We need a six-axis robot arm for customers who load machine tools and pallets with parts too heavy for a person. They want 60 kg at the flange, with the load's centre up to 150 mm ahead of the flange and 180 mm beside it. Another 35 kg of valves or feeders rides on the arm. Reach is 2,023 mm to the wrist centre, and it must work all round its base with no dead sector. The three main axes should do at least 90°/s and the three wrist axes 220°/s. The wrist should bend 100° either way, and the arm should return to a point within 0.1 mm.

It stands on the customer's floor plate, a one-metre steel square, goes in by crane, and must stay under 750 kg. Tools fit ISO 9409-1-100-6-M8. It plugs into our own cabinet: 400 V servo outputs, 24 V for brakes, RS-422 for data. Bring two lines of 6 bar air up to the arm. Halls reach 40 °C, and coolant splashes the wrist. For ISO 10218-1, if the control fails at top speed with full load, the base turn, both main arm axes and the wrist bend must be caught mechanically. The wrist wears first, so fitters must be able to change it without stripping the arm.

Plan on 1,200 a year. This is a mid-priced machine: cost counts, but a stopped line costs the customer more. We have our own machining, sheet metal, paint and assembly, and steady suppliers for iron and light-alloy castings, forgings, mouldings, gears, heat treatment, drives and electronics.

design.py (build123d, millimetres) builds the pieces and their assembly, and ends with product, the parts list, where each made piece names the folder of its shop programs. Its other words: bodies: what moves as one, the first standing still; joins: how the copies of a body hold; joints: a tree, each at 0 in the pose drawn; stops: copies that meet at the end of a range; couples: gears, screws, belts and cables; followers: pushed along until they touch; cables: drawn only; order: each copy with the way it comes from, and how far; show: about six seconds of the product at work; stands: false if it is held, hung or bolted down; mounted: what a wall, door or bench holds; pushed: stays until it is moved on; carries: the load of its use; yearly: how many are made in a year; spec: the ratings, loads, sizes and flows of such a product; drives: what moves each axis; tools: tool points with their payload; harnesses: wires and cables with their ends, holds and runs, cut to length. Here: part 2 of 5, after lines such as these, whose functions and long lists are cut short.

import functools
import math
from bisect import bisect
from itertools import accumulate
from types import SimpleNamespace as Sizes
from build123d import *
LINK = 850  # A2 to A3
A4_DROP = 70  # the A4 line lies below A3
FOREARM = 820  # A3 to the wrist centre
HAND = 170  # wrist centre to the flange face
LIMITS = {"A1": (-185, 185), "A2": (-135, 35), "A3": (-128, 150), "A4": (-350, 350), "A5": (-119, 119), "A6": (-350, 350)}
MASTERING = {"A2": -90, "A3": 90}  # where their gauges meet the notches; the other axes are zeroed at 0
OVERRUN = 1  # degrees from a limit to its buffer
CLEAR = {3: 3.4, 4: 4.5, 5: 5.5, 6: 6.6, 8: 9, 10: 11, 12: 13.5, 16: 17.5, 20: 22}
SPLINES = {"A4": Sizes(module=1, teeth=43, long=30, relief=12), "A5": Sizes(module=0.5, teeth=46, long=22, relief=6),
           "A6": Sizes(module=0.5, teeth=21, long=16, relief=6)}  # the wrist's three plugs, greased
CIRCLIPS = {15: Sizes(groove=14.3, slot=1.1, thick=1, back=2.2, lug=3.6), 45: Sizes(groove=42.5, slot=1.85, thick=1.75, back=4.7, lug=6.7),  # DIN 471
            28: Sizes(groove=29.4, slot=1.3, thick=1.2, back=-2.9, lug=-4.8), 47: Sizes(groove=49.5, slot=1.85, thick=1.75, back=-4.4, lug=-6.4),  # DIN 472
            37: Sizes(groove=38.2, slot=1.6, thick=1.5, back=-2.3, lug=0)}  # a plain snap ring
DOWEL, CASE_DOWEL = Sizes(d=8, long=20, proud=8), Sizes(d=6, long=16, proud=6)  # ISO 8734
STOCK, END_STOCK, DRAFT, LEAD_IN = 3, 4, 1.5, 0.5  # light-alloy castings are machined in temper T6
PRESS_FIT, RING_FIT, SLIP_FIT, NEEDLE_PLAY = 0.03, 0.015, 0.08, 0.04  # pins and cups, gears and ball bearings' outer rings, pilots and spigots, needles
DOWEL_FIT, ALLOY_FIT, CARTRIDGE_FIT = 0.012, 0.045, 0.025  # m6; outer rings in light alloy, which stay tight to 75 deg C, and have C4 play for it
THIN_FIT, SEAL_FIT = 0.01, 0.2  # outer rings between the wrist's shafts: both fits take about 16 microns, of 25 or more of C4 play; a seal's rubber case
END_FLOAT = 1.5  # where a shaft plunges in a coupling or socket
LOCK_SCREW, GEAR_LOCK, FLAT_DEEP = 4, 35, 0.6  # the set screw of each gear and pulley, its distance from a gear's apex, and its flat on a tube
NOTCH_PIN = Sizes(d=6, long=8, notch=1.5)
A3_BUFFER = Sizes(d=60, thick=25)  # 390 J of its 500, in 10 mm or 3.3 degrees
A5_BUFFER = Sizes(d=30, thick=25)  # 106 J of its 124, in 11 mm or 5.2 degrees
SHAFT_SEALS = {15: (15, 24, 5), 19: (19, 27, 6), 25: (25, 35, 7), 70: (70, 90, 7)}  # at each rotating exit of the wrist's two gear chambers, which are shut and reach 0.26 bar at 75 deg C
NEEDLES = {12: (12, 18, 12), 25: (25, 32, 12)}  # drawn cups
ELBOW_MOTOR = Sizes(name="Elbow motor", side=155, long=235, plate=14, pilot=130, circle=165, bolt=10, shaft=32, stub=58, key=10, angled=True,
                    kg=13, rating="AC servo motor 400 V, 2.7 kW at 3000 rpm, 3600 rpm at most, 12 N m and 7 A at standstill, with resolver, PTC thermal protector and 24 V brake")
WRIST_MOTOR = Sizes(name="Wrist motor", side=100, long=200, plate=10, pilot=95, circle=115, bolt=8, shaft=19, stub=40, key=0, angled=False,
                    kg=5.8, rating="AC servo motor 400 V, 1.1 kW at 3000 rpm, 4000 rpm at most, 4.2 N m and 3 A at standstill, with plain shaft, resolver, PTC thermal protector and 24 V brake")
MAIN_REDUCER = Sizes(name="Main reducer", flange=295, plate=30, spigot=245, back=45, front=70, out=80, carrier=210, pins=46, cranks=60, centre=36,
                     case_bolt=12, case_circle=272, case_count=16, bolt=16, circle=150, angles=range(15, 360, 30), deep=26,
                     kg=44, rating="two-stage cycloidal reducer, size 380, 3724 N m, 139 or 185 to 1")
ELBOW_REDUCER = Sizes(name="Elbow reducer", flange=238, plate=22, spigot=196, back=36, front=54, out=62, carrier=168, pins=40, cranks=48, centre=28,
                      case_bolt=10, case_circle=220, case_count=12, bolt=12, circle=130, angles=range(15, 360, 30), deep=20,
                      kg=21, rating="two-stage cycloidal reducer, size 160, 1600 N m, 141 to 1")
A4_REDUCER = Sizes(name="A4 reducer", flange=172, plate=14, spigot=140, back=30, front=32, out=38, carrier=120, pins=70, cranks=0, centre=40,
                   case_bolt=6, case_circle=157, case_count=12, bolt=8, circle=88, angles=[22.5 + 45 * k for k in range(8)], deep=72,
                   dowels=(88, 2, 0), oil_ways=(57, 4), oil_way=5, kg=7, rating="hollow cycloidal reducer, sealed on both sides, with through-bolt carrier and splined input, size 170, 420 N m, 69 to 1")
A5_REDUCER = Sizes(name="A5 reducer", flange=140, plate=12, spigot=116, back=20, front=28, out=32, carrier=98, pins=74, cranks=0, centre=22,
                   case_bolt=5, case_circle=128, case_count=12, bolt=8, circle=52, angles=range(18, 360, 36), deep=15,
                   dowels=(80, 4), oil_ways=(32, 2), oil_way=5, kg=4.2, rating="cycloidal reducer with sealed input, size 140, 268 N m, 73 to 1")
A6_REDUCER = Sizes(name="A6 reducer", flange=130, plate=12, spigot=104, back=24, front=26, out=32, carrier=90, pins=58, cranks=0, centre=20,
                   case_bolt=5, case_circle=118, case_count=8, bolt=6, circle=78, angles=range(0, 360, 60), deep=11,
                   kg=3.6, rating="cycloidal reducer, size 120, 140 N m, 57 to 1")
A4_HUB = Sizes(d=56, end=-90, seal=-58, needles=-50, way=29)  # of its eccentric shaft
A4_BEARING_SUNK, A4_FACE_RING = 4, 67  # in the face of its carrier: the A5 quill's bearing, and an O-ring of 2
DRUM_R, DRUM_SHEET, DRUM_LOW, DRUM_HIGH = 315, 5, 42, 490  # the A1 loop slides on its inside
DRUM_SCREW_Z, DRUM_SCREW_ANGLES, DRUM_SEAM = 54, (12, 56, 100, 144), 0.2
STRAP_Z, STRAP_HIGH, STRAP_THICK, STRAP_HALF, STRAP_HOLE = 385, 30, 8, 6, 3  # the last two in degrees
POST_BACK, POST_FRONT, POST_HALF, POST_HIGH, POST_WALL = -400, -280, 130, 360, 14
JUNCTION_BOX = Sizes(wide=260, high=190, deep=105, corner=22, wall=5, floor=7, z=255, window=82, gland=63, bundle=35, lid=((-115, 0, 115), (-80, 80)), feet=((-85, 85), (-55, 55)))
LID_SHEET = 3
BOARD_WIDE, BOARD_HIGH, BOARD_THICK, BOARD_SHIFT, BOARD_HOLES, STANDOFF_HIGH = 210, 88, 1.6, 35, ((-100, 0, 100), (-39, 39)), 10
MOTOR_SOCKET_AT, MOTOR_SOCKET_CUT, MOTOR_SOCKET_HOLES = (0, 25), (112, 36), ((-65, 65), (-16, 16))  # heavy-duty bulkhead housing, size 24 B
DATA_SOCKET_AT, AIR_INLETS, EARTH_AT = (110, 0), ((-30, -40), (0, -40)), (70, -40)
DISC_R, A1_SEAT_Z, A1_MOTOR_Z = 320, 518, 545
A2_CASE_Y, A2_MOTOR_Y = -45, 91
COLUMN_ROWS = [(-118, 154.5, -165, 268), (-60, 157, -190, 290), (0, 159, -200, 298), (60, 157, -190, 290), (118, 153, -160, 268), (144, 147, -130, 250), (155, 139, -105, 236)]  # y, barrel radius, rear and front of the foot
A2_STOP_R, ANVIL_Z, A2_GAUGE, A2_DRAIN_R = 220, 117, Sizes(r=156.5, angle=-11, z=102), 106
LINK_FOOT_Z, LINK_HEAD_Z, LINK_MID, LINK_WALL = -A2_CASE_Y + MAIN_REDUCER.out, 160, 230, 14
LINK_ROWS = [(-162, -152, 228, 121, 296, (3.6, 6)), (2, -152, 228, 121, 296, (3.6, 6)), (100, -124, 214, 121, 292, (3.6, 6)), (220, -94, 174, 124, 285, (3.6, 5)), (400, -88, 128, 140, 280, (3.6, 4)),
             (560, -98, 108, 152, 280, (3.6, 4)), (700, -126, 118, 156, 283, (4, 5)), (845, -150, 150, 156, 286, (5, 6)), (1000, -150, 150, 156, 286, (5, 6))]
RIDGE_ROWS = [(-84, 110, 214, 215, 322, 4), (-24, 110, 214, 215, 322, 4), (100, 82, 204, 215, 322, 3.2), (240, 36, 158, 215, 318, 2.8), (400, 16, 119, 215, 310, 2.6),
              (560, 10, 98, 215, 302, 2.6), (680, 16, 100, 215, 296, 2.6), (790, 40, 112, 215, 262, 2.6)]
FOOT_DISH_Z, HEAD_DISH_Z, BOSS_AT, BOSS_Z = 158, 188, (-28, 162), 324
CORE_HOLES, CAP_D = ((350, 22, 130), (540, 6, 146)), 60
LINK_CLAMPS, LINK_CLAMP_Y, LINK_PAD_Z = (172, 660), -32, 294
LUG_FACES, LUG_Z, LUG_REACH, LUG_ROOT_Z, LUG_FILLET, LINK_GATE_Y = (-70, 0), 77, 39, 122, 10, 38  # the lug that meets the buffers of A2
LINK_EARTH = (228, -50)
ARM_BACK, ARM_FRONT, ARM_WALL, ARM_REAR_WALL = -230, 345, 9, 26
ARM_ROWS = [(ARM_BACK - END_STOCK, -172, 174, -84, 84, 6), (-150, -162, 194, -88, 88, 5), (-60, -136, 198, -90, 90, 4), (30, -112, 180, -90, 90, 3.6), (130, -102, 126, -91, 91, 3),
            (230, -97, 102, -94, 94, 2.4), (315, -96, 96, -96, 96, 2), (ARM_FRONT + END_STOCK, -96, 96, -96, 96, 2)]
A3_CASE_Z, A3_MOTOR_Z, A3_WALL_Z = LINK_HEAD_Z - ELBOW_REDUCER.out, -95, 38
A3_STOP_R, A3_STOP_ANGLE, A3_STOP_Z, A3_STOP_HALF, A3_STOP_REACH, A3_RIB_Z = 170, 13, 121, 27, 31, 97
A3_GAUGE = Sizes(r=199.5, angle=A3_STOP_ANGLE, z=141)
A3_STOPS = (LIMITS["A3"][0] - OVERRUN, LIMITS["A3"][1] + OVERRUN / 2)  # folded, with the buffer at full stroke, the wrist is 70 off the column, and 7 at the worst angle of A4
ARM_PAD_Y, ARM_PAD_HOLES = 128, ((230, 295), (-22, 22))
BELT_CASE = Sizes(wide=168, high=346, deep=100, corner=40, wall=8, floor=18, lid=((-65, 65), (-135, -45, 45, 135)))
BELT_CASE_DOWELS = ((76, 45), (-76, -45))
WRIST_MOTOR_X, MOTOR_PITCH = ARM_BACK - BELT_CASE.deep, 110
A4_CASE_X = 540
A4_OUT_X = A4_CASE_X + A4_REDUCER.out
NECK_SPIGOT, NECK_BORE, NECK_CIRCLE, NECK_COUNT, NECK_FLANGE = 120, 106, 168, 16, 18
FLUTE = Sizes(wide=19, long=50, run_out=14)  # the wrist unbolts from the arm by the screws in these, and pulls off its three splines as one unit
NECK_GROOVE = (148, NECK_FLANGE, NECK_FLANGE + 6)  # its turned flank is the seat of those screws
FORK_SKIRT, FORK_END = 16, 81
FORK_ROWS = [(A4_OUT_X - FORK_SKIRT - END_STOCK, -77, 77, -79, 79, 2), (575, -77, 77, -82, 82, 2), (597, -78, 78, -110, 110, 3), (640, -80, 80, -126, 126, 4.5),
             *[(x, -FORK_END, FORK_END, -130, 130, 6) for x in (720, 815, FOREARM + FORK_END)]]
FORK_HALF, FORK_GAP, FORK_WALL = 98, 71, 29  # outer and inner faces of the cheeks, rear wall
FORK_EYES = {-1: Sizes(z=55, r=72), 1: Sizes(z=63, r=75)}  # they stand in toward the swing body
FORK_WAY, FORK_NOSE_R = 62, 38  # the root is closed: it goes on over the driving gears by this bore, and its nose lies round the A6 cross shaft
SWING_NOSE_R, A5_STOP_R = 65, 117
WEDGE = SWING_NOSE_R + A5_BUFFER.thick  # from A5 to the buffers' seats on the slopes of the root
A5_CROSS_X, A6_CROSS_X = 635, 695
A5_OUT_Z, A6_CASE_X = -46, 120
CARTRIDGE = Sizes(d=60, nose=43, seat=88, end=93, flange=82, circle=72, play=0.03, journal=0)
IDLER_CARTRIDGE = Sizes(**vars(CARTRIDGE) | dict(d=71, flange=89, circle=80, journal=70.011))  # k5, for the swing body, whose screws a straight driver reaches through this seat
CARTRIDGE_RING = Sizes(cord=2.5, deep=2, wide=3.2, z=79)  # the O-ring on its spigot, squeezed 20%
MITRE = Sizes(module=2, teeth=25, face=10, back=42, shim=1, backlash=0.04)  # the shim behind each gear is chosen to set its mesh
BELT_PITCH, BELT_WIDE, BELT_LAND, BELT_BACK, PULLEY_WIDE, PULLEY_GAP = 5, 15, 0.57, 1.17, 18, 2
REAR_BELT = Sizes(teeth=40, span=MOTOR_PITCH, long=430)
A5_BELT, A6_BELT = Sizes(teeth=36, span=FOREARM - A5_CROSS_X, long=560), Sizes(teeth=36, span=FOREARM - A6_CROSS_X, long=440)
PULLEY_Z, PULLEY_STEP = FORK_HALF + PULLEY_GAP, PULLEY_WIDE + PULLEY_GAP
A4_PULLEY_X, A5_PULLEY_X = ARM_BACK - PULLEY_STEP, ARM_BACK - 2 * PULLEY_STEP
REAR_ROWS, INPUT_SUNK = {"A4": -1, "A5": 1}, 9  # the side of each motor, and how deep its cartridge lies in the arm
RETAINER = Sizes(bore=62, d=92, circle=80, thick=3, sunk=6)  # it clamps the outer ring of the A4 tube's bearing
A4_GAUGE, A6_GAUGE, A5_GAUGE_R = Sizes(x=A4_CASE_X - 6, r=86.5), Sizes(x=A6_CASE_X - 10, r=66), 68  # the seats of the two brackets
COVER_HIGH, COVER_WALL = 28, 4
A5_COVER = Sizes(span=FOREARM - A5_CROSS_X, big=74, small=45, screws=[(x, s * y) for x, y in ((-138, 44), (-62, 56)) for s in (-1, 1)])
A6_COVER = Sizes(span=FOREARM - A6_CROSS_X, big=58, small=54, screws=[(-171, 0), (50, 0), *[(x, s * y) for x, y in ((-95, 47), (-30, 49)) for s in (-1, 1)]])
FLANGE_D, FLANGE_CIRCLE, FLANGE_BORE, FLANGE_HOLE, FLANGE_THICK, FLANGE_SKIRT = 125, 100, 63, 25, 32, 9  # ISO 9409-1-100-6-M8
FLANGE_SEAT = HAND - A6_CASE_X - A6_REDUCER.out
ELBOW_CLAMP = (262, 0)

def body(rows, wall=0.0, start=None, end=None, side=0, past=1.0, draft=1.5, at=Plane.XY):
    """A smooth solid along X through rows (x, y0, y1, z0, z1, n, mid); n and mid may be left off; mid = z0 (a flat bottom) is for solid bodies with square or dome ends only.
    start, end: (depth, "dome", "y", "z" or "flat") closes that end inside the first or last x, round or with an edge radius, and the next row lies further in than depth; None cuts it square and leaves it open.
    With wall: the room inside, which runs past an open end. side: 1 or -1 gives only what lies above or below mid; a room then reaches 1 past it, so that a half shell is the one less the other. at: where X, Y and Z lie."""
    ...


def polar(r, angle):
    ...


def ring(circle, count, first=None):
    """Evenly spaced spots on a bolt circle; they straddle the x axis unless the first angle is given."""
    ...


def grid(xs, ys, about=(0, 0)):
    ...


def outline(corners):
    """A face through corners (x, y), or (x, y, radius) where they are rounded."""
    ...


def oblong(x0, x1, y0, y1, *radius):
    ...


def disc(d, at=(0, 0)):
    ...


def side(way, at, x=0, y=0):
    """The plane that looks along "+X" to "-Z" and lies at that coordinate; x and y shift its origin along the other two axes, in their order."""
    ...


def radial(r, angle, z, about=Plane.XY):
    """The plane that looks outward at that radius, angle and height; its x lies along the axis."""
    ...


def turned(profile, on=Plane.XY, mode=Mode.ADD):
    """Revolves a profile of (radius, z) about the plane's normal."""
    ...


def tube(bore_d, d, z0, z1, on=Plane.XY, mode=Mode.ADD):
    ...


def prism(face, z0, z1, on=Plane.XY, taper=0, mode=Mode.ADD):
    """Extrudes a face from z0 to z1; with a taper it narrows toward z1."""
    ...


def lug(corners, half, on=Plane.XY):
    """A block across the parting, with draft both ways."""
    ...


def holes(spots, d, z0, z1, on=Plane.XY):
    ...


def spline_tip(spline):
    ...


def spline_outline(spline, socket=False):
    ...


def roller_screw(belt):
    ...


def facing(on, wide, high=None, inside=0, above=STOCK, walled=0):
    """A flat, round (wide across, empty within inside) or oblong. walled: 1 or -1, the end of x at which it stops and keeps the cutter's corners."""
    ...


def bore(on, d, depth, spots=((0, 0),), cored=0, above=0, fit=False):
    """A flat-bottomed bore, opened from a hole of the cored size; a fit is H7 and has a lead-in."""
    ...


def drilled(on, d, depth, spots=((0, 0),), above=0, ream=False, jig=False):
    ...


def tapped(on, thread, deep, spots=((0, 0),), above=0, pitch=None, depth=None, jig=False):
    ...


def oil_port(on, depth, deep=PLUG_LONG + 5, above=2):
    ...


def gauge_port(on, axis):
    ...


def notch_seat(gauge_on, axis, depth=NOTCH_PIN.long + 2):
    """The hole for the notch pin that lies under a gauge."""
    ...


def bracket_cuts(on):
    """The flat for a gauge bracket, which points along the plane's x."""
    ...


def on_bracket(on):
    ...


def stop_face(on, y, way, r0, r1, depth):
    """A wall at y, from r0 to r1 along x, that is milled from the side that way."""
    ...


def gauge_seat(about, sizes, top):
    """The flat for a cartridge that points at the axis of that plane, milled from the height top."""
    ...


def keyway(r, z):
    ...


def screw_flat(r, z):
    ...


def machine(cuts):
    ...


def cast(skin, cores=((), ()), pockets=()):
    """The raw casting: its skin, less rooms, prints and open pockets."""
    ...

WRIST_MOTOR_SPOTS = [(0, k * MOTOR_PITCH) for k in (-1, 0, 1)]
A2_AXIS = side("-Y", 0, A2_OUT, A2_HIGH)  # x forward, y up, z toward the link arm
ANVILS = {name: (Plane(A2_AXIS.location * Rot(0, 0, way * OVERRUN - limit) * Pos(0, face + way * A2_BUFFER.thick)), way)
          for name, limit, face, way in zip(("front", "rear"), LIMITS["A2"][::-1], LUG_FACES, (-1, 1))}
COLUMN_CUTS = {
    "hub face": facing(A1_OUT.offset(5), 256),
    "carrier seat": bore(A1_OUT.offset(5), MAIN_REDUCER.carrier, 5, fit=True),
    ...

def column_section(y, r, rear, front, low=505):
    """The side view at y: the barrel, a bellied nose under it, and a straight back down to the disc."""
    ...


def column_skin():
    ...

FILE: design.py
def column_cores():
    with BuildPart() as room:
        add(Solid.make_loft([column_section(y, r - 10, rear + 50, front + 4, 524) for y, r, rear, front in [(-106, 156, -170, 272), *COLUMN_ROWS[1:5], (138, 148, -135, 254)]]))
        turned([(0, 130), (170, 130), (170, 14), (134, 14, 6), (126, -30), (126, -62, 6), (170, -62), (170, -170), (0, -170)], A2_AXIS, Mode.SUBTRACT)  # wall of the gear chamber
        prism(outline(oblong(-300, 156, 400, 1000)), -200, 200, Plane.XZ, mode=Mode.SUBTRACT)
        for name in ("A2 oil filler", "A2 oil level"):
            tube(0, 34, -45, 5, COLUMN_CUTS[name].on, Mode.SUBTRACT)
        for on, way in ANVILS.values():  # a web ties each to that wall
            prism(outline(oblong(100, 240, -way * 80, way * 90)), 84, 130, on, mode=Mode.SUBTRACT)
    with BuildPart() as well:  # the A1 motor stands in it; a window leads on into the room
        for reach in (170, -122):
            prism(outline(oblong(-230, 146, A1_MOTOR_Z + STOCK, 875, 30)), 0, reach, Plane.XZ, 1.05)
    with BuildPart() as window:
        prism(outline(oblong(-65, 65, -60, 60, 35)), 130, 166, side("+X", 0, 0, 645))
    with BuildPart() as chamber:
        turned([(0, 180), (143, 180), (146, 120), (146, 48, 3), (114, 48), (114, -28, 8), (86, -56, 8), (86, -A2_MOTOR_Y - STOCK), (129, -A2_MOTOR_Y - STOCK, 2.5), (131, -156), (128, -215), (0, -215)], A2_AXIS)
    return [room.part, window.part], [well.part, chamber.part]


def make_column():
    with BuildPart() as column:
        cast(column_skin(), column_cores())
        machine(COLUMN_CUTS)
    return column.part


# ================================================================ link arm
LINK_FOOT, LINK_HEAD = side("-Z", LINK_FOOT_Z), side("-Z", LINK_HEAD_Z, LINK)
LINK_GAUGES = {"A2": radial(A2_GAUGE.r, A2_GAUGE.angle + MASTERING["A2"], A2_GAUGE.z), "A3": radial(A3_GAUGE.r, A3_GAUGE.angle - MASTERING["A3"], A3_GAUGE.z, side("+Z", 0, LINK))}
RIB_ENDS = {way: Plane(Pos(LINK, 0, A3_RIB_Z) * Rot(0, 0, A3_STOP_ANGLE - stop) * Rot(180, 0, 0) * Pos(A3_STOP_R, -way * (A3_STOP_HALF + A3_BUFFER.thick)))
            for stop, way in zip(A3_STOPS, (1, -1))}  # where the buffers of A3 meet the rib
LINK_CUTS = {
    "foot seat": bore(LINK_FOOT.offset(4), MAIN_REDUCER.carrier, 4, above=1, fit=True),
    "head seat": bore(LINK_HEAD.offset(4), ELBOW_REDUCER.carrier, 4, above=1, fit=True),
    "foot bolts": drilled(LINK_FOOT, CLEAR[MAIN_REDUCER.bolt], FOOT_DISH_Z - LINK_FOOT_Z + 4, [polar(MAIN_REDUCER.circle / 2, a) for a in MAIN_REDUCER.angles]),
    "head bolts": drilled(LINK_HEAD, CLEAR[ELBOW_REDUCER.bolt], HEAD_DISH_Z - LINK_HEAD_Z + 4, [polar(ELBOW_REDUCER.circle / 2, a) for a in ELBOW_REDUCER.angles]),
    **{f"core hole {k + 1}": bore(side("-Z", z, x, y), CAP_D, 20, cored=CAP_D - 8) for k, (x, y, z) in enumerate(CORE_HOLES)},
    **{f"rib end {way}": stop_face(on, 0, way, -34, 34, A3_STOP_Z + A3_STOP_REACH - A3_RIB_Z) for way, on in RIB_ENDS.items()},
    **{f"{axis} notch": notch_seat(on, axis, 20) for axis, on in LINK_GAUGES.items()},
    "foot dish": bore(side("+Z", FOOT_DISH_Z), 184, 0, above=STOCK),
    "head dish": bore(side("+Z", HEAD_DISH_Z, LINK), 156, 0, above=STOCK),
    "boss": bore(side("+Z", BOSS_Z, *BOSS_AT), CAP_D, 20, cored=CAP_D - 8),
    "clamps": tapped(side("+Z", LINK_PAD_Z), 8, 15, [(x, LINK_CLAMP_Y) for x in LINK_CLAMPS], depth=30),
    "earth screw": tapped(side("+Z", LINK_PAD_Z), 6, 13, [LINK_EARTH]),
}
LINK_ENDS = dict(start=(162, "z"), end=(150, "z"))


@functools.cache
def link_skin():
    lug_outline = lambda more: outline(oblong(A2_STOP_R - LUG_REACH - more, A2_STOP_R + LUG_REACH + more, LUG_FACES[0] - more, LUG_FACES[1] + more, 4 + more))
    with BuildPart() as stop:  # the lug for the buffers of A2, on its pad
        prism(lug_outline(LUG_FILLET + 4), 200, LUG_ROOT_Z, taper=1.05)
        prism(lug_outline(1), LUG_ROOT_Z, LUG_Z - LUG_REACH, taper=1.05)
        fillet(stop.faces().filter_by(Plane.XY).sort_by(Axis.Z)[1].inner_wires()[0].edges(), LUG_FILLET)
    with BuildPart() as skin:
        add(body([(*row, LINK_MID) for row in LINK_ROWS], **LINK_ENDS), clean=False)
        turned([(0, FOOT_DISH_Z + STOCK), (100, FOOT_DISH_Z + STOCK, 8), (122, 200, 30), (132, 340), (0, 340)], mode=Mode.SUBTRACT)
        add(body([(*row, LINK_MID - 4) for row in RIDGE_ROWS], start=(56, "z")), clean=False)
        turned([(0, HEAD_DISH_Z + STOCK), (84, HEAD_DISH_Z + STOCK, 8), (122, 222, 25), (134, 340), (0, 340)], side("+Z", 0, LINK), Mode.SUBTRACT)
        turned([(0, 200), (47, 200), (44, BOSS_Z, 4), (0, BOSS_Z)], side("+Z", 0, *BOSS_AT))
        for x in LINK_CLAMPS:
            turned([(0, 265), (35, 265), (32, LINK_PAD_Z, 2), (0, LINK_PAD_Z)], side("+Z", 0, x, LINK_CLAMP_Y))
        for x, y, z in CORE_HOLES:
            turned([(0, z), (41, z, 3), (44, z + 22), (0, z + 22)], side("+Z", 0, x, y))
        turned([(0, 268), (13, 268), (11, LINK_PAD_Z, 2), (0, LINK_PAD_Z)], side("+Z", 0, *LINK_EARTH))
        add(stop.part)
        for axis, thick, root in (("A2", 19, LINK_FOOT_Z + 40), ("A3", 17, LINK_HEAD_Z + 10)):  # a finger holds each notch under its gauge, inside the shroud
            notch = LINK_CUTS[f"{axis} notch"].on
            prism(outline(oblong(-thick, 0, -11, 11, 3)), root - notch.origin.Z, -8, Plane(notch.origin, x_dir=notch.z_dir), 1.05)
        lug(oblong(LINK_ROWS[0][0] - 1, -140, LINK_GATE_Y - 36, LINK_GATE_Y + 36, 3), 26, Plane.XY.offset(LINK_MID))  # gate pad
        ends = [[tuple(on.from_local_coords((x, way * 5)))[:2] for x in (-way * A3_STOP_REACH, way * A3_STOP_REACH)] for way, on in RIB_ENDS.items()]
        rib = [*ends[0], (LINK - A3_STOP_R - A3_STOP_REACH - 5, -7), *ends[1], (LINK - A3_STOP_R + A3_STOP_REACH - 10, -5)]  # it meets the buffers of A3
        prism(outline([(*corner, 4) for corner in rib]), LINK_MID, A3_RIB_Z, taper=1.05)
    return skin.part


def link_cores():
    with BuildPart() as room:
        add(body([(*row, LINK_MID) for row in LINK_ROWS], LINK_WALL, **LINK_ENDS), clean=False)
        prism(outline([(-200, -200), (105, -200), (105, -100), (160, 0, 60), (110, 108, 60), (0, 152, 60), (-88, 124, 60), (-126, 76), (-200, 120)]), 100, 340, mode=Mode.SUBTRACT)
        prism(outline([(1020, -200), (745, -200), (745, -95), (690, 0, 80), (745, 95), (745, 200), (1020, 200)]), 100, 340, mode=Mode.SUBTRACT)
        prism(outline(oblong(100, A2_STOP_R + 55, -130, 40, 15)), 100, 156, mode=Mode.SUBTRACT)  # a pad under the lug
    r = CAP_D / 2 - 4
    with BuildPart() as prints:
        for x, y, z in CORE_HOLES:
            turned([(0, z - 45), (r - 2, z - 45), (r, z), (r, z + 40), (0, z + 40)], side("+Z", 0, x, y))
        turned([(0, 235), (r - 3, 235), (r, BOSS_Z), (r - 2, BOSS_Z + 40), (0, BOSS_Z + 40)], side("+Z", 0, *BOSS_AT))
    return [room.part], prints.solids()


def make_link_arm():
    with BuildPart() as link:
        cast(link_skin(), link_cores())
        machine(LINK_CUTS)
    return link.part


# ================================================================ arm
A3_AXIS = side("+Z", 0, 0, A4_DROP)
A3_CASE, A3_MOTOR = A3_AXIS.offset(A3_CASE_Z), side("-Z", A3_MOTOR_Z, 0, A4_DROP)
A3_STOP = Plane(A3_AXIS.location * Rot(0, 0, A3_STOP_ANGLE) * Pos(A3_STOP_R, 0, 0))
ARM_REAR, ARM_NECK = side("-X", ARM_BACK), side("+X", ARM_FRONT)
INPUT_SPOTS = WRIST_MOTOR_SPOTS[::2]
REAR_BELTS = {axis: Plane(ARM_REAR.origin, x_dir=(0, row, 0), z_dir=ARM_REAR.z_dir) for axis, row in REAR_ROWS.items()}
ARM_CUTS = {
    "flange seat": bore(A3_CASE, ELBOW_REDUCER.flange - 5, 0, cored=182, above=STOCK),
    "shroud": bore(A3_CASE, ELBOW_REDUCER.flange + 4, 0, cored=232, above=56),
    "reducer seat": bore(A3_CASE, ELBOW_REDUCER.spigot, ELBOW_REDUCER.back + 1, cored=182, fit=True),
    "reducer bolts": tapped(A3_CASE, ELBOW_REDUCER.case_bolt, 21, ring(ELBOW_REDUCER.case_circle, ELBOW_REDUCER.case_count)),
    "pinion way": bore(A3_AXIS.offset(A3_WALL_Z), 32, 13),
    "seal seat": bore(A3_AXIS.offset(A3_WALL_Z), 40, 7.5, cored=32, fit=True),
    **{f"{name} buffer seat": stop_face(A3_STOP.offset(A3_STOP_Z + A3_STOP_REACH + 1), s * A3_STOP_HALF, s, -A3_STOP_REACH, 38, 2 * A3_STOP_REACH + 1) for name, s in (("upper", 1), ("lower", -1))},
    **{f"{name} buffer": tapped(radial(A3_STOP_HALF, s * 90, A3_STOP_Z, A3_STOP), 8, 12, jig=True) for name, s in (("upper", 1), ("lower", -1))},
    "A3 gauge seat": gauge_seat(A3_AXIS, A3_GAUGE, A3_STOP_Z + A3_STOP_REACH),
    "motor face": facing(A3_MOTOR, 240, inside=120),
    "motor seat": bore(A3_MOTOR, ELBOW_MOTOR.pilot, 8, cored=122, fit=True),
    "motor bolts": tapped(A3_MOTOR, ELBOW_MOTOR.bolt, 28, ring(ELBOW_MOTOR.circle, 4)),
    "rear face": facing(ARM_REAR, 180, 360, above=END_STOCK),
    "retainer recess": bore(ARM_REAR, RETAINER.d + 1, RETAINER.sunk, cored=52),
    "shaft way": bore(ARM_REAR, RETAINER.bore, ARM_REAR_WALL + 2, cored=52),
    "bearing seat": bore(ARM_REAR.offset(-RETAINER.sunk), 68 - ALLOY_FIT, 12, cored=RETAINER.bore, fit=True),
    "retainer screws": tapped(ARM_REAR.offset(-RETAINER.sunk), 4, 11, ring(RETAINER.circle, 4)),
    "cartridge recesses": bore(ARM_REAR, CARTRIDGE.flange + 1, INPUT_SUNK, INPUT_SPOTS, cored=52),
    "cartridge seats": bore(ARM_REAR.offset(-INPUT_SUNK), CARTRIDGE.d, ARM_REAR_WALL - INPUT_SUNK + 2, INPUT_SPOTS, cored=52, fit=True),
    "cartridge screws": tapped(ARM_REAR.offset(-INPUT_SUNK), 4, 9, [(x, y + v) for _, v in INPUT_SPOTS for x, y in ring(CARTRIDGE.circle, 4)]),
    **{f"{axis} roller screw": tapped(on, 8, 15, [roller_screw(REAR_BELT)]) for axis, on in REAR_BELTS.items()},
    "belt housing dowels": drilled(ARM_REAR, CASE_DOWEL.d, CASE_DOWEL.long - CASE_DOWEL.proud + 2, [(x, -y) for x, y in BELT_CASE_DOWELS], ream=True),
    "belt housing bolts": tapped(ARM_REAR, 8, 23, grid(*BELT_CASE.lid)),
    "neck face": facing(ARM_NECK, 204, inside=80, above=END_STOCK),
    "neck seat": bore(ARM_NECK, NECK_SPIGOT, 8, cored=84, fit=True),
    "neck bolts": tapped(ARM_NECK, 8, 17.5, ring(NECK_CIRCLE, NECK_COUNT)),
    "load pad": facing(side("+Y", ARM_PAD_Y, 231, 0), 186, 90, above=25, walled=-1),
    "elbow clamp": tapped(side("+Y", ARM_PAD_Y), 8, 18, [ELBOW_CLAMP]),
    "load pad screws": tapped(side("+Y", ARM_PAD_Y), 8, 18, grid(*ARM_PAD_HOLES)),
    "A3 oil filler": oil_port(radial(138, 90, 50, A3_AXIS), 52),
    "A3 oil level": oil_port(radial(A3_GAUGE.r + 5, A3_STOP_ANGLE, 50, A3_AXIS), 118),  # with the arm level it spills 39 over the axis, and leaves a quarter of the chamber to air
    "A3 oil drain": oil_port(radial(177, 270, 47, A3_AXIS), 91, above=10),  # its plug lies sunk in the sloping wall
    "A3 gauge": gauge_port(radial(A3_GAUGE.r, A3_GAUGE.angle, A3_GAUGE.z, A3_AXIS), "A3"),
    "breather": tapped(side("-Y", -205, -190, 0), 10, 11, above=2, depth=52, jig=True),
    "cable clip": tapped(side("+Y", 204, -195, 0), 6, 12, jig=True),
}


@functools.cache
def arm_skin():
    with BuildPart() as skin:
        add(body([(*row, 0) for row in ARM_ROWS]), clean=False)
        turned([(0, A3_MOTOR_Z - STOCK), (112, A3_MOTOR_Z - STOCK), (136, -60, 40), (139, 0), (136, LINK_HEAD_Z - 7, 4), (0, LINK_HEAD_Z - 7)], A3_AXIS.rotated((0, 0, -90)))
        prism(outline(oblong(-45, A3_STOP_REACH + 5, -A3_STOP_HALF - 7, A3_STOP_HALF + 7, 6)), 0, A3_STOP_Z + A3_STOP_REACH, A3_STOP, DRAFT)
        for x0, x1, y0, y1, half in ((134, 312, 60, ARM_PAD_Y + STOCK, 38), (-216, -164, -205, -140, 22), (-215, -175, 150, 204, 18)):  # load pad, breather lug, clip lug
            lug(oblong(x0, x1, y0, y1, 6), half)
    return skin.part


def arm_cores():
    with BuildPart() as room:
        add(body([(*row, 0) for row in ARM_ROWS], ARM_WALL), clean=False)
        turned([(0, -72), (112, -72), (126, -52, 20), (128, 30), (0, 30)], A3_AXIS.rotated((0, 0, -90)))
        turned([(0, A3_WALL_Z - 12), (100, A3_WALL_Z - 12, 10), (106, 62, 8), (132, 66), (132, 200), (0, 200)], A3_AXIS, Mode.SUBTRACT)  # wall of the gear chamber
        tube(0, 210, -120, -71, A3_AXIS, Mode.SUBTRACT)
        for name in ("A3 oil filler", "A3 oil level", "A3 oil drain"):
            tube(0, 30, -ARM_CUTS[name].depth, 5, ARM_CUTS[name].on, Mode.SUBTRACT)
        prism(outline(oblong(ARM_BACK + ARM_REAR_WALL, ARM_FRONT - 25, -300, 300)), -150, 150, mode=Mode.INTERSECT)
    with BuildPart() as prints:
        for _, y in WRIST_MOTOR_SPOTS:
            tube(0, 52, -30, 55, side("-X", ARM_BACK, y, 0))
        tube(0, 84, -30, 60, ARM_NECK)
        turned([(0, -30), (61, -30), (61, STOCK), (59, 45), (0, 45)], A3_MOTOR)
    return [room.part], prints.solids()


def arm_pockets():
    with BuildPart() as chamber:
        turned([(0, A3_WALL_Z), (91, A3_WALL_Z, 4), (93, A3_CASE_Z + STOCK), (117, A3_CASE_Z + STOCK), (119, LINK_HEAD_Z), (0, LINK_HEAD_Z)], A3_AXIS)
    return [chamber.part]


def make_arm_housing():
    with BuildPart() as arm:
        cast(arm_skin(), arm_cores(), arm_pockets())
        machine(ARM_CUTS)
    return arm.part


# ================================================================ wrist
NECK_LONG = A4_CASE_X - ARM_FRONT
NECK_CUTS = {
    "reducer bolts": tapped(side("+Z", NECK_LONG), A4_REDUCER.case_bolt, 13, ring(A4_REDUCER.case_circle, A4_REDUCER.case_count)),
    "neck bolts": drilled(side("-Z", 0), CLEAR[8], NECK_FLANGE + 1, ring(NECK_CIRCLE, NECK_COUNT)),
    **bracket_cuts(radial(A4_GAUGE.r, 180, A4_GAUGE.x - ARM_FRONT)),
}
NECK_PILOT = [(NECK_SPIGOT / 2 - 0.02 - LEAD_IN, -5), (NECK_SPIGOT / 2 - 0.02, LEAD_IN - 5), (NECK_SPIGOT / 2 - 0.02, 0)]
NECK_OUTSIDE = [(96, 0), (94, 80), (92, 84), (88, NECK_LONG)]
NECK_INSIDE = [(A4_REDUCER.spigot / 2, NECK_LONG - 36), (80, NECK_LONG - 46, 8), (83, 96, 8), (67, 74, 8), (63, NECK_FLANGE, 6), (NECK_BORE / 2, NECK_FLANGE)]


def flutes():
    with BuildPart(mode=Mode.PRIVATE) as flute:
        with BuildSketch(Plane.XY.offset(NECK_FLANGE + STOCK)):
            with Locations((NECK_CIRCLE / 2 + 15, 0)):
                SlotCenterToCenter(30, FLUTE.wide)
        extrude(amount=FLUTE.long - STOCK)
        extrude(flute.faces().sort_by(Axis.Z)[-1], amount=math.hypot(21, FLUTE.run_out), dir=Vector(21, 0, FLUTE.run_out).normalized())
    add([Rot(0, 0, 360 * (k + 0.5) / NECK_COUNT) * flute.part for k in range(NECK_COUNT)], mode=Mode.SUBTRACT)


def make_wrist_housing():
    seat = A4_REDUCER.spigot / 2
    with BuildPart() as housing:
        turned([(NECK_BORE / 2, NECK_PILOT[0][1]), *NECK_PILOT, *NECK_OUTSIDE, (seat + LEAD_IN, NECK_LONG), (seat, NECK_LONG - LEAD_IN), *NECK_INSIDE])
        flutes()
        tube(NECK_GROOVE[0], 200, *NECK_GROOVE[1:], mode=Mode.SUBTRACT)
        machine(NECK_CUTS)
    return housing.part


FORK_REAR = side("-X", A4_OUT_X)
A5_CASE_Z = A5_OUT_Z - A5_REDUCER.out
A5_SHOULDER = side("-Z", A5_CASE_Z + A5_REDUCER.plate, FOREARM)
CARTRIDGE_SEATS = {"A5 cross": side("-Z", -CARTRIDGE.seat, A5_CROSS_X), "A6 cross": side("+Z", CARTRIDGE.seat, A6_CROSS_X), "A6 idler": side("+Z", CARTRIDGE.seat, FOREARM)}
CARTRIDGES = {"A5 cross": CARTRIDGE, "A6 cross": CARTRIDGE, "A6 idler": IDLER_CARTRIDGE}
SLOPE_ANGLE = LIMITS["A5"][1] + OVERRUN - 90  # the root's slopes lie along the swing body as it meets its buffers
SLOPES = {name: radial(-WEDGE, s * SLOPE_ANGLE, 0, Plane(Pos(FOREARM, 0) * Pos(polar(A5_STOP_R, s * (90 + SLOPE_ANGLE))))) for name, s in (("upper", 1), ("lower", -1))}
WRIST_BELTS = {"A5": side("-Z", -FORK_HALF, A5_CROSS_X), "A6": side("+Z", FORK_HALF, A6_CROSS_X)}
FORK_CUTS = {
    "right cheek": facing(side("+Z", FORK_HALF, 745), 330, 170),
    "left cheek": facing(side("-Z", -FORK_HALF, 745), 330, 170),
    "reducer recess": bore(A5_SHOULDER, A5_REDUCER.flange + 1, 0, cored=108, above=A5_SHOULDER.origin.Z + FORK_HALF),
    "reducer seat": bore(A5_SHOULDER, A5_REDUCER.spigot, 13, cored=108, fit=True),
    "reducer bolts": tapped(A5_SHOULDER, A5_REDUCER.case_bolt, 13, ring(A5_REDUCER.case_circle, A5_REDUCER.case_count)),
    **{f"{name} recess": bore(on, CARTRIDGES[name].flange + 1, 0, above=FORK_HALF - CARTRIDGE.seat) for name, on in CARTRIDGE_SEATS.items()},
    **{f"{name} seat": bore(on, CARTRIDGES[name].d, CARTRIDGE.seat - CARTRIDGE.nose + 1, fit=True) for name, on in CARTRIDGE_SEATS.items()},
    **{f"{name} screws": tapped(on, 4, 9, ring(CARTRIDGES[name].circle, 4)) for name, on in CARTRIDGE_SEATS.items()},
    "right cover": tapped(side("+Z", FORK_HALF, FOREARM), 4, 9, A6_COVER.screws),
    "left cover": tapped(side("-Z", -FORK_HALF, FOREARM), 4, 9, A5_COVER.screws),
    **{f"{axis} roller screw": tapped(WRIST_BELTS[axis], 8, 15, [roller_screw(belt)]) for axis, belt in (("A5", A5_BELT), ("A6", A6_BELT))},
    "rear face": facing(FORK_REAR.offset(FORK_SKIRT), 190, inside=30, above=END_STOCK),
    "skirt": bore(FORK_REAR.offset(FORK_SKIRT), A4_REDUCER.spigot + 3, FORK_SKIRT - 4, cored=FORK_WAY - 8),
    "gear way": bore(FORK_REAR.offset(4), FORK_WAY, FORK_WALL + 5, cored=FORK_WAY - 8),
    "carrier seat": bore(FORK_REAR.offset(4), A4_REDUCER.carrier, 4, cored=FORK_WAY, fit=True),
    "dowels": drilled(FORK_REAR, DOWEL.d, DOWEL.proud + 1, ring(*A4_REDUCER.dowels), ream=True),
    "carrier bolts": tapped(FORK_REAR, A4_REDUCER.bolt, 20, [polar(A4_REDUCER.circle / 2, a) for a in A4_REDUCER.angles]),
    **{f"{name} buffer seat": bore(on, A5_BUFFER.d + 4, 0, above=STOCK) for name, on in SLOPES.items()},
    **{f"{name} buffer": tapped(on, 8, 12, jig=True) for name, on in SLOPES.items()},
    **{f"oil {name}": oil_port(side(way, s * 79.5, 630), 22) for name, way, s in (("filler", "+Y", 1), ("drain", "-Y", -1))},
    "A4 notch": notch_seat(on_bracket(side("-Z", -A4_GAUGE.r, A4_GAUGE.x)), "A4", 14),
    "A5 gauge": gauge_port(side("+Z", FORK_HALF, FOREARM + A5_GAUGE_R), "A5"),
}


def wedge(x0, half, back=0, *radius):
    """The root's outline from x0 to its slopes, or to a line that far behind them."""
    tip = FOREARM - (WEDGE + back) / math.cos(math.radians(SLOPE_ANGLE))
    x = tip - half * math.tan(math.radians(SLOPE_ANGLE))
    return outline([(x0, -half, *radius), (x, -half, *radius), (tip, 0, 6), (x, half, *radius), (x0, half, *radius)])

@functools.cache
def fork_skin():
    with BuildPart() as skin:
        add(body([(*row, 0) for row in FORK_ROWS], end=(FORK_END, "z")), clean=False)
        prism(outline(oblong(500, 950, -100, 100)), -FORK_HALF - STOCK, FORK_HALF + STOCK, mode=Mode.INTERSECT)
    return skin.part


def fork_cores():
    front, nose = A4_OUT_X + FORK_WALL, (A6_CROSS_X, 0)
    with BuildSketch() as plan:
        add([wedge(front, 62, 22, 8), disc(CARTRIDGE.d + 1, nose)])
    with BuildPart() as room:
        prism(plan.face(), -74, 74)
        for name in ("A5 cross", "A6 cross"):
            prism(outline(oblong(-42, 42, -70, 70)), CARTRIDGE.nose + 1 - CARTRIDGE.seat, 0, CARTRIDGE_SEATS[name], mode=Mode.SUBTRACT)
    with BuildPart() as gap:
        prism(wedge(FOREARM + 130, 120, -STOCK), -FORK_GAP, FORK_GAP)
        holes([nose], 2 * FORK_NOSE_R, -FORK_GAP, FORK_GAP)
        for s, eye in FORK_EYES.items():
            turned([(0, s * eye.z), (eye.r, s * eye.z), (eye.r + 4, s * (FORK_GAP + 1)), (0, s * (FORK_GAP + 1))], side("+Z", 0, FOREARM), Mode.SUBTRACT)
        turned([(0, -50), (54, -50), (54, -FORK_HALF - STOCK), (52, -135), (0, -135)], side("+Z", 0, FOREARM))
    with BuildPart() as prints:
        tube(0, FORK_WAY - 8, -FORK_WALL - 2, 60, FORK_REAR)
        turned([(0, -40), (26, -40), (26, -FORK_HALF - STOCK), (24, -135), (0, -135)], side("+Z", 0, A5_CROSS_X))
    return [room.part], [gap.part, *prints.solids()]


def make_wrist_fork():
    with BuildPart() as fork:
        cast(fork_skin(), fork_cores())
        machine(FORK_CUTS)
    return fork.part


SWING_ROWS = [(10, -54, 54, -42, 42, 3), (50, -58, 58, -45, 45, 3), (80, -60, 60, -48, 48, 2.6),
              (102, -SWING_NOSE_R, SWING_NOSE_R, -67, 67, 2), (A6_CASE_X + END_STOCK, -SWING_NOSE_R, SWING_NOSE_R, -68, 68, 2)]
SWING_FLOOR, SWING_SIDE, SWING_MOUTH = -37, FORK_EYES[1].z - 2, 78
A6_CASE = side("+X", A6_CASE_X)
SWING_CUTS = {
    "carrier side": bore(side("-Z", A5_OUT_Z - 3), 128, 0, above=STOCK),
    "carrier seat": bore(side("-Z", A5_OUT_Z - 3), A5_REDUCER.carrier, 3, fit=True),
    "carrier bolts": drilled(side("-Z", A5_OUT_Z), CLEAR[A5_REDUCER.bolt], 14, [polar(A5_REDUCER.circle / 2, a) for a in A5_REDUCER.angles]),
    "dowels": drilled(side("-Z", A5_OUT_Z), DOWEL.d, DOWEL.proud + 1, ring(*A5_REDUCER.dowels), ream=True),
    "passages": drilled(side("-Z", A5_OUT_Z), A5_REDUCER.oil_way, 14, ring(*A5_REDUCER.oil_ways)),
    **bracket_cuts(side("-Z", -A6_GAUGE.r, A6_GAUGE.x)),
    "bearing side": bore(side("+Z", SWING_SIDE), 128, 0, cored=SWING_MOUTH - 2, above=STOCK),
    "gear way": bore(side("+Z", SWING_SIDE), SWING_MOUTH + 2 * STOCK, 24, cored=SWING_MOUTH - 2),
    "bearing and seal seat": bore(side("+Z", SWING_SIDE), SHAFT_SEALS[70][1] - ALLOY_FIT, SWING_SIDE - CARTRIDGE.nose, cored=SWING_MOUTH, fit=True),
    "pin boss": bore(side("+Z", SWING_SIDE, A5_GAUGE_R), 30, 0, above=STOCK),
    "bolt seat": bore(side("+Z", SWING_FLOOR), 71, 0, above=STOCK),
    "nose face": facing(A6_CASE, 144, inside=60, above=END_STOCK),
    "reducer seat": bore(A6_CASE, A6_REDUCER.spigot, A6_REDUCER.back + 0.5, cored=66, fit=True),
    "reducer bolts": tapped(A6_CASE, A6_REDUCER.case_bolt, 15, ring(A6_REDUCER.case_circle, A6_REDUCER.case_count)),
    **{f"oil {name}": oil_port(radial(62, angle, 0), 20, 17) for name, angle in (("filler", 100), ("drain", -100))},
    "A5 notch": notch_seat(side("+Z", FORK_HALF, A5_GAUGE_R), "A5"),
}


@functools.cache
def swing_skin():
    with BuildPart() as skin:
        turned([(0, A5_OUT_Z - 3 - STOCK), (60, A5_OUT_Z - 3 - STOCK), (62, 0), (60, SWING_SIDE + STOCK), (0, SWING_SIDE + STOCK)], Plane.XY.rotated((0, 0, 180)))
        add(body([(*row, 0) for row in SWING_ROWS]), clean=False)
        prism(disc(20, (A5_GAUGE_R, 0)), 38, SWING_SIDE + 2, taper=DRAFT)  # for the notch of A5
    return skin.part


def swing_cores():
    with BuildPart() as room:
        turned([(0, SWING_FLOOR + STOCK), (36, SWING_FLOOR + STOCK), (50, SWING_FLOOR + 8, 8), (50, 38, 8), (0, 38)])
    with BuildPart() as top:
        turned([(0, 30), (SWING_MOUTH / 2, 30), (SWING_MOUTH / 2, SWING_SIDE + STOCK), (SWING_MOUTH / 2 - 2, 100), (0, 100)])
    with BuildPart() as nose:
        turned([(0, 20), (31, 20), (31, 56), (38, 84), (47, 100), (47, 170), (0, 170)], side("+X", 0))
    return [room.part], [top.part, nose.part]


def make_swing_body():
    with BuildPart() as swing:
        cast(swing_skin(), swing_cores())
        machine(SWING_CUTS)
    return swing.part


def cover_outline(cover, inset=0):
    """Two arcs and their tangents; the large end lies on A5, at the origin."""
    lean = 90 + math.degrees(math.asin((cover.big - cover.small) / cover.span))
    big, small = cover.big - inset, cover.small - inset
    a, b = Vector(polar(big, lean)), Vector(polar(small, lean)) - Vector(cover.span, 0)
    c, d = Vector(b.X, -b.Y), Vector(a.X, -a.Y)
    return Face(Wire([Edge.make_three_point_arc(d, (big, 0), a), Edge.make_line(a, b), Edge.make_three_point_arc(b, (-cover.span - small, 0), c), Edge.make_line(c, d)]))


def cover_skin(cover):
    with BuildPart() as room:
        prism(cover_outline(cover, COVER_WALL), -2, COVER_HIGH - COVER_WALL, taper=3)
        fillet(room.edges().group_by(Axis.Z)[-1], 4)
        for spot in cover.screws:
            turned([(0, -2), (6, -2), (7.5, COVER_HIGH), (0, COVER_HIGH)], side("+Z", 0, *spot), Mode.SUBTRACT)
    with BuildPart() as skin:
        prism(cover_outline(cover), -2, COVER_HIGH, taper=3)
        fillet(skin.edges().group_by(Axis.Z)[-1], 8)
        add(room.part, mode=Mode.SUBTRACT)
    return skin.part


COVER_SEAT = 18


def cover_cuts(cover):
    return {"rim": facing(side("-Z", 0, (cover.big - cover.small - cover.span) / 2), cover.span + cover.big + cover.small + 4, 2 * cover.big + 4, above=2),
            "screw seats": bore(side("+Z", COVER_SEAT), 9, 0, cover.screws, above=COVER_HIGH - COVER_SEAT),
            "screws": drilled(side("+Z", COVER_SEAT), CLEAR[4], COVER_SEAT + 0.1, cover.screws)}


def make_left_belt_cover():
    with BuildPart() as cover:
        cast(cover_skin(A5_COVER))
        machine(cover_cuts(A5_COVER))
    return cover.part


def make_right_belt_cover():
    with BuildPart() as cover:
        cast(cover_skin(A6_COVER))
        machine(cover_cuts(A6_COVER))
    return cover.part


def shaft_profile(bore_d, steps):
    """From z = 0 through steps of (diameter, to z), with a lead-in at both ends; a third number is the length of a cone that leads a seal or needles onto that step."""
    points, z = [], 0
    for d, to, *cone in steps:
        points += [(d / 2, z + sum(cone)), (d / 2, to)][:1 + (to > z)]
        z = to
    (r0, _), (r1, _) = points[0], points[-1]
    return [(bore_d / 2, 0), (r0 - LEAD_IN, 0), (r0, LEAD_IN), *points[1:-1], (r1, z - LEAD_IN), (r1 - LEAD_IN, z), (bore_d / 2, z)]


def shaft_sizes(start, bore_d, steps, keys=(), flats=(), grooves=(), seat=None, plug=None, socket=None):
    """grooves: (circlip, z, way); seat: (diameter, depth) of a bore at z = 0; plug: (spline, the end that has it); socket: the spline inside the far end."""
    return Sizes(start=start, bore=bore_d, steps=steps, long=steps[-1][1], keys=keys, flats=flats, grooves=grooves, seat=seat, plug=plug, socket=socket)


GEAR_KEY, GEAR_TOE = 31, 19  # from the apex of a mitre gear to the middle of its key, and to the end of its shaft
SHAFT_END_X = WRIST_MOTOR_X + WRIST_MOTOR.stub + END_FLOAT
JOURNAL, TUBE_JOURNAL = 15.011, 25.011  # m5
CHIP_ROOM = 4  # behind a broached socket
# In the wrist: the A5 quill and the A6 stub, each in a ball bearing behind its gear and in needles at its splined end.
QUILL_X, STUB_X, QUILL_BEARING_X = 447, 423, A4_OUT_X - A4_BEARING_SUNK - 12
NOSE = Sizes(x=630, d=34, grip=12, web=2, seat=10, groove=17, end=20.5)  # on the A5 quill; it holds the seal and the ball bearing of the A6 stub
A5_QUILL = shaft_sizes(QUILL_X, 17, [(spline_tip(SPLINES["A5"]), 31), (25, 58, 2), (27, QUILL_BEARING_X - QUILL_X), (TUBE_JOURNAL, NOSE.x - QUILL_X)],
                       flats=[A5_CROSS_X - GEAR_LOCK - QUILL_X], seat=NEEDLES[12][1:], plug=(SPLINES["A5"], "rear"))
A6_STUB = shaft_sizes(STUB_X, 0, [(spline_tip(SPLINES["A6"]), 23), (12, 39, 1), (JOURNAL, A6_CROSS_X - GEAR_TOE - STUB_X, 3)],
                      keys=[A6_CROSS_X - GEAR_KEY - STUB_X], grooves=[(15, NOSE.x + NOSE.seat - STUB_X, -1)], plug=(SPLINES["A6"], "rear"))
# In the arm: three shafts that are located at the back and plunge in their splines. The tubes' walls are too thin for keys: their hubs are shrunk on, and set screws bear on flats.
# Clamped to its motor, the rod would whirl at about 5000 rpm.
TUBE_BEARING_Z = 5  # the A5 tube's ball bearing lies so deep in the A4 tube
A4_TUBE_LONG = A4_CASE_X + A4_HUB.end + SPLINES["A4"].long - END_FLOAT - A4_PULLEY_X
A4_TUBE = shaft_sizes(A4_PULLEY_X, 35, [(45, 43), (46, A4_TUBE_LONG - 44), (spline_tip(SPLINES["A4"]), A4_TUBE_LONG)], flats=[9],
                      grooves=[(45, 26, -1), (45, 38, 1), (37, TUBE_BEARING_Z, -1)], seat=(37, TUBE_BEARING_Z + 7), plug=(SPLINES["A4"], "front"))
A5_TUBE = shaft_sizes(A5_PULLEY_X, 17, [(TUBE_JOURNAL, PULLEY_STEP + A4_TUBE.seat[1]), (28, QUILL_X + SPLINES["A5"].long - END_FLOAT - A5_PULLEY_X)], flats=[9], socket=SPLINES["A5"])
A6_ROD = shaft_sizes(SHAFT_END_X, 0, [(15, STUB_X + SPLINES["A6"].long - END_FLOAT - SHAFT_END_X)], socket=SPLINES["A6"])
SHIMS = {15: (15.06, 21, MITRE.shim), 25: (25.06, 35, MITRE.shim)}  # DIN 988
SPACERS = {"Stub spacer": (15.06, 18, A6_CROSS_X - CARTRIDGE.nose - NOSE.x - NOSE.groove), "Quill spacer": (25.06, 30, A5_CROSS_X - CARTRIDGE.nose - A4_OUT_X + A4_BEARING_SUNK),
           "Pulley spacer": (25.06, 28, PULLEY_GAP + TUBE_BEARING_Z)}  # from a gear's shim, or a pulley, to its bearing
CROSS_SHAFT = shaft_sizes(GEAR_TOE, 0, [(JOURNAL, 33), (18, 33), (19, 65, 1.5), (JOURNAL, 99)], keys=[GEAR_KEY - GEAR_TOE, 90], grooves=[(15, 74, 1)])  # its seal runs on the collar
INPUT_SHAFT = shaft_sizes(39, 0, [(JOURNAL, 13), (19, 45), (JOURNAL, 116.5)], keys=[69, 89], grooves=[(15, 4, -1), (15, 54, 1)])  # it has a keyway for either belt


def groove_of(d, z, way):
    """A circlip's groove, which starts at z and goes that way: diameter, from, to."""
    return CIRCLIPS[d].groove, *sorted((z, z + way * CIRCLIPS[d].slot))


def plug_span(sizes):
    """From and to, of a shaft's spline and of the relief behind it."""
    spline, end_name = sizes.plug
    spans = ((0, spline.long), (spline.long, spline.long + spline.relief))
    return spans if end_name == "rear" else [(sizes.long - b, sizes.long - a) for a, b in spans]


def shaft_grooves(sizes):
    """Diameter, from and to of each groove, and whether it lies inside."""
    relief = [(sizes.plug[0].module * (sizes.plug[0].teeth - 3), *plug_span(sizes)[1], False)] if sizes.plug else []
    return [(*groove_of(d, z, way), CIRCLIPS[d].groove > d) for d, z, way in sizes.grooves] + relief


def seat_profile(sizes):
    r, deep = sizes.seat[0] / 2, sizes.seat[1]
    return [(r + LEAD_IN, 0), (r, LEAD_IN), (r, deep), (sizes.bore / 2, deep)]


def socket_profile(sizes):
    """The bore before it is broached, with a mouth that finds the plug."""
    m, r, floor = sizes.socket.module, spline_tip(sizes.socket) / 2 - 2 * sizes.socket.module, sizes.long - sizes.socket.long - CHIP_ROOM
    return [(r + 3 * m, sizes.long), (r, sizes.long - 3 * m), (r, floor), (sizes.bore / 2, floor if sizes.bore else floor - r * math.tan(math.radians(20)))]


def shaft(sizes):
    with BuildPart() as part:
        turned(shaft_profile(sizes.bore, sizes.steps))
        if sizes.seat:
            turned([*seat_profile(sizes), (0, 0)], mode=Mode.SUBTRACT)
        for d, z0, z1, inside in shaft_grooves(sizes):
            tube(*((0, d) if inside else (d, d + 8)), z0, z1, mode=Mode.SUBTRACT)
        if sizes.plug:
            prism(Face(disc(spline_tip(sizes.plug[0]) + 2).outer_wire(), [spline_outline(sizes.plug[0]).outer_wire()]), *plug_span(sizes)[0], mode=Mode.SUBTRACT)
        if sizes.socket:
            turned([*socket_profile(sizes), (0, sizes.long)], mode=Mode.SUBTRACT)
            prism(spline_outline(sizes.socket, True), sizes.long - sizes.socket.long, sizes.long, mode=Mode.SUBTRACT)
        machine(shaft_cuts(sizes))
    return part.part


def shaft_cuts(sizes):
    radius = lambda z: next(d / 2 for d, to, *_ in sizes.steps if z < to)
    return {**{f"flat {k + 1}": screw_flat(radius(z), z) for k, z in enumerate(sizes.flats)}, **{f"keyway {k + 1}": keyway(radius(z), z) for k, z in enumerate(sizes.keys)}}


def make_a5_quill():
    return shaft(A5_QUILL)


def make_a6_stub():
    return shaft(A6_STUB)


def make_a4_drive_tube():
    return shaft(A4_TUBE)


def make_a5_drive_tube():
    return shaft(A5_TUBE)


def make_a6_drive_rod():
    return shaft(A6_ROD)


def make_cross_shaft():
    return shaft(CROSS_SHAFT)


def make_input_shaft():
    return shaft(INPUT_SHAFT)


NOSE_GRIP, NOSE_SEAT, NOSE_SEAL = (A5_QUILL.steps[-1][0] - PRESS_FIT) / 2, (28 - THIN_FIT) / 2, SHAFT_SEALS[15][1] / 2  # for the quill, a bearing 6902 and the seal
NOSE_REAR = [(NOSE_GRIP + LEAD_IN, -NOSE.grip), (NOSE_GRIP, LEAD_IN - NOSE.grip), (NOSE_GRIP, 0), (10, 0)]
NOSE_FRONT = [(NOSE_SEAT + LEAD_IN, NOSE.end), (NOSE_SEAT, NOSE.end - LEAD_IN), (NOSE_SEAT, NOSE.seat), (NOSE_SEAL + LEAD_IN, NOSE.seat), (NOSE_SEAL, NOSE.seat - LEAD_IN),
              (NOSE_SEAL, NOSE.web), (10, NOSE.web)]
NOSE_GROOVE = groove_of(28, NOSE.groove, 1)


def make_nose_sleeve():
    with BuildPart() as sleeve:
        turned([*NOSE_REAR, *NOSE_FRONT[::-1], (NOSE.d / 2, NOSE.end), (NOSE.d / 2, -NOSE.grip)])
        tube(0, *NOSE_GROOVE, mode=Mode.SUBTRACT)
    return sleeve.part


NOTCH_R = (NOTCH_PIN.d + PRESS_FIT) / 2
NOTCH_PROFILE = [(NOTCH_R - LEAD_IN, -NOTCH_PIN.long), (NOTCH_R, LEAD_IN - NOTCH_PIN.long), (NOTCH_R, 0)]
NOTCH_CUTS = {"notch": Sizes(kind="notch", on=Plane.XY, spots=[(0, 0)], long=NOTCH_PIN.d + 6, depth=NOTCH_PIN.notch, above=0)}


def make_notch_pin():
    with BuildPart() as pin:
        turned([(0, -NOTCH_PIN.long), *NOTCH_PROFILE, (0, 0)])
        machine(NOTCH_CUTS)
    return pin.part


RING_SEAT, SEAL_SEAT, CARTRIDGE_WAY = (32 - CARTRIDGE_FIT) / 2, SHAFT_SEALS[19][1] / 2, 12  # for two bearings 6002, and for the seal behind the inner one
SEAL_FLOOR = CARTRIDGE.nose + 18
CARTRIDGE_NOSE = [(RING_SEAT + LEAD_IN, CARTRIDGE.nose), (RING_SEAT, CARTRIDGE.nose + LEAD_IN), (RING_SEAT, CARTRIDGE.nose + 9), (SEAL_SEAT + LEAD_IN, CARTRIDGE.nose + 9),
                  (SEAL_SEAT, CARTRIDGE.nose + 10), (SEAL_SEAT, SEAL_FLOOR), (CARTRIDGE_WAY, SEAL_FLOOR), (CARTRIDGE_WAY, SEAL_FLOOR + 4)]
CARTRIDGE_END = [(RING_SEAT + LEAD_IN, CARTRIDGE.end), (RING_SEAT, CARTRIDGE.end - LEAD_IN), (RING_SEAT, CARTRIDGE.end - 9), (14, CARTRIDGE.end - 9), (14, SEAL_FLOOR + 4)]


def cartridge_cuts(c):
    return {"flange screws": drilled(side("+Z", c.end), CLEAR[4], 5.2, ring(c.circle, 4))}


def cartridge_outside(c):
    r = (c.d - c.play) / 2
    tip = c.journal / 2 or r
    step = [(tip, SWING_SIDE), (r, FORK_EYES[1].z)] if c.journal else []
    return [(tip - LEAD_IN, c.nose), (tip, c.nose + 1.5), *step, (r, c.seat), (c.flange / 2, c.seat), (c.flange / 2, c.end)]


def cartridge_groove(c):
    return c.d - 2 * CARTRIDGE_RING.deep, CARTRIDGE_RING.z - CARTRIDGE_RING.wide / 2, CARTRIDGE_RING.z + CARTRIDGE_RING.wide / 2


def cartridge_body(c):
    root, *span = cartridge_groove(c)
    with BuildPart() as part:
        turned(cartridge_outside(c) + CARTRIDGE_END + CARTRIDGE_NOSE[::-1])
        tube(root, c.flange, *span, mode=Mode.SUBTRACT)
        machine(cartridge_cuts(c))
    return part.part


def make_bearing_cartridge():
    return cartridge_body(CARTRIDGE)


def make_idler_cartridge():
    return cartridge_body(IDLER_CARTRIDGE)


FLANGE_BOLTS, FLANGE_SUNK = [polar(A6_REDUCER.circle / 2, a) for a in A6_REDUCER.angles], 7
FLANGE_FRONT = [(FLANGE_BORE / 2 + LEAD_IN, 0), (FLANGE_BORE / 2, -LEAD_IN), (FLANGE_BORE / 2, -6), (FLANGE_HOLE / 2, -6)]
FLANGE_RIM = [(FLANGE_D / 2 - 1, 0), (FLANGE_D / 2, -1), (FLANGE_D / 2, 1 - FLANGE_THICK), (FLANGE_D / 2 - 1, -FLANGE_THICK)]
FLANGE_BACK = [(A6_REDUCER.spigot / 2 + 1, -FLANGE_THICK), (A6_REDUCER.spigot / 2 + 1, FLANGE_SKIRT - FLANGE_THICK), (A6_REDUCER.carrier / 2 + LEAD_IN, FLANGE_SKIRT - FLANGE_THICK),
               (A6_REDUCER.carrier / 2, FLANGE_SKIRT + LEAD_IN - FLANGE_THICK), (A6_REDUCER.carrier / 2, -FLANGE_SEAT), (FLANGE_HOLE / 2, -FLANGE_SEAT)]
FLANGE_CUTS = {
    "carrier bolts": drilled(Plane.XY, CLEAR[A6_REDUCER.bolt], FLANGE_SEAT + 1, FLANGE_BOLTS),
    "counterbores": bore(Plane.XY, 11, FLANGE_SUNK, FLANGE_BOLTS),
    "tool threads": tapped(Plane.XY, 8, 12, ring(FLANGE_CIRCLE, 6)),
    "pin hole": drilled(Plane.XY, 8, 9, [(FLANGE_CIRCLE / 2, 0)], ream=True),
    "A6 notch": notch_seat(on_bracket(radial(A6_GAUGE.r, 0, A6_GAUGE.x - HAND)), "A6"),
}


def make_tool_flange():
    with BuildPart() as flange:
        turned(FLANGE_FRONT[::-1] + FLANGE_RIM + FLANGE_BACK)
        machine(FLANGE_CUTS)
    return flange.part


# ================================================================ sheet metal
def shell(r, thick, first, last, z0, z1):
    """Part of a rolled cylinder, of outer radius r, between two angles."""
    return revolve(Rot(0, 0, first) * Plane.XZ.location * outline(oblong(r - thick, r, z0, z1)), Axis.Z, last - first)


DRUM_NOTCH, DRUM_NOTCH_Z = 154, POST_HIGH + 6  # the post passes through the back of the drum
DRUM_HOLES = [*[(a, DRUM_SCREW_Z) for a in DRUM_SCREW_ANGLES], (STRAP_HOLE, STRAP_Z), (180 - STRAP_HOLE, STRAP_Z)]


def make_left_drum_half():
    with BuildPart() as drum:
        shell(DRUM_R, DRUM_SHEET, DRUM_SEAM, DRUM_NOTCH, DRUM_LOW, DRUM_HIGH)
        shell(DRUM_R, DRUM_SHEET, DRUM_NOTCH, 180 - DRUM_SEAM, DRUM_NOTCH_Z, DRUM_HIGH)
        for angle, z in DRUM_HOLES:
            holes([(0, 0)], CLEAR[6], -5, 2, radial(DRUM_R, angle, z))
    return drum.part


def make_right_drum_half():
    with BuildPart() as drum:
        mirror(make_left_drum_half(), Plane.XZ)
    return drum.part


STRAP_CUTS = {f"screw {s}": tapped(radial(DRUM_R - DRUM_SHEET, s * STRAP_HOLE, STRAP_Z), 6, STRAP_THICK + 3, jig=True) for s in (-1, 1)}


def make_drum_strap():
    with BuildPart() as strap:
        shell(DRUM_R - DRUM_SHEET, STRAP_THICK, -STRAP_HALF, STRAP_HALF, STRAP_Z - STRAP_HIGH / 2, STRAP_Z + STRAP_HIGH / 2)
        machine(STRAP_CUTS)
    return strap.part


def lid(box, more, windows=()):
    return Sizes(thick=LID_SHEET, corners=oblong(-box.wide / 2, box.wide / 2, -box.high / 2, box.high / 2, box.corner), holes=[(CLEAR[5], grid(*box.lid)), *more], windows=windows, bends=[])


BOARD_SPOTS = grid(*BOARD_HOLES, (-BOARD_SHIFT, 0))
JUNCTION_LID = lid(JUNCTION_BOX, [(CLEAR[4], grid(*MOTOR_SOCKET_HOLES, MOTOR_SOCKET_AT)), (16.5, AIR_INLETS), (CLEAR[6], [EARTH_AT])],
                   [oblong(*(MOTOR_SOCKET_AT[k] + s * MOTOR_SOCKET_CUT[k] / 2 for k in (0, 1) for s in (-1, 1)), 2)])
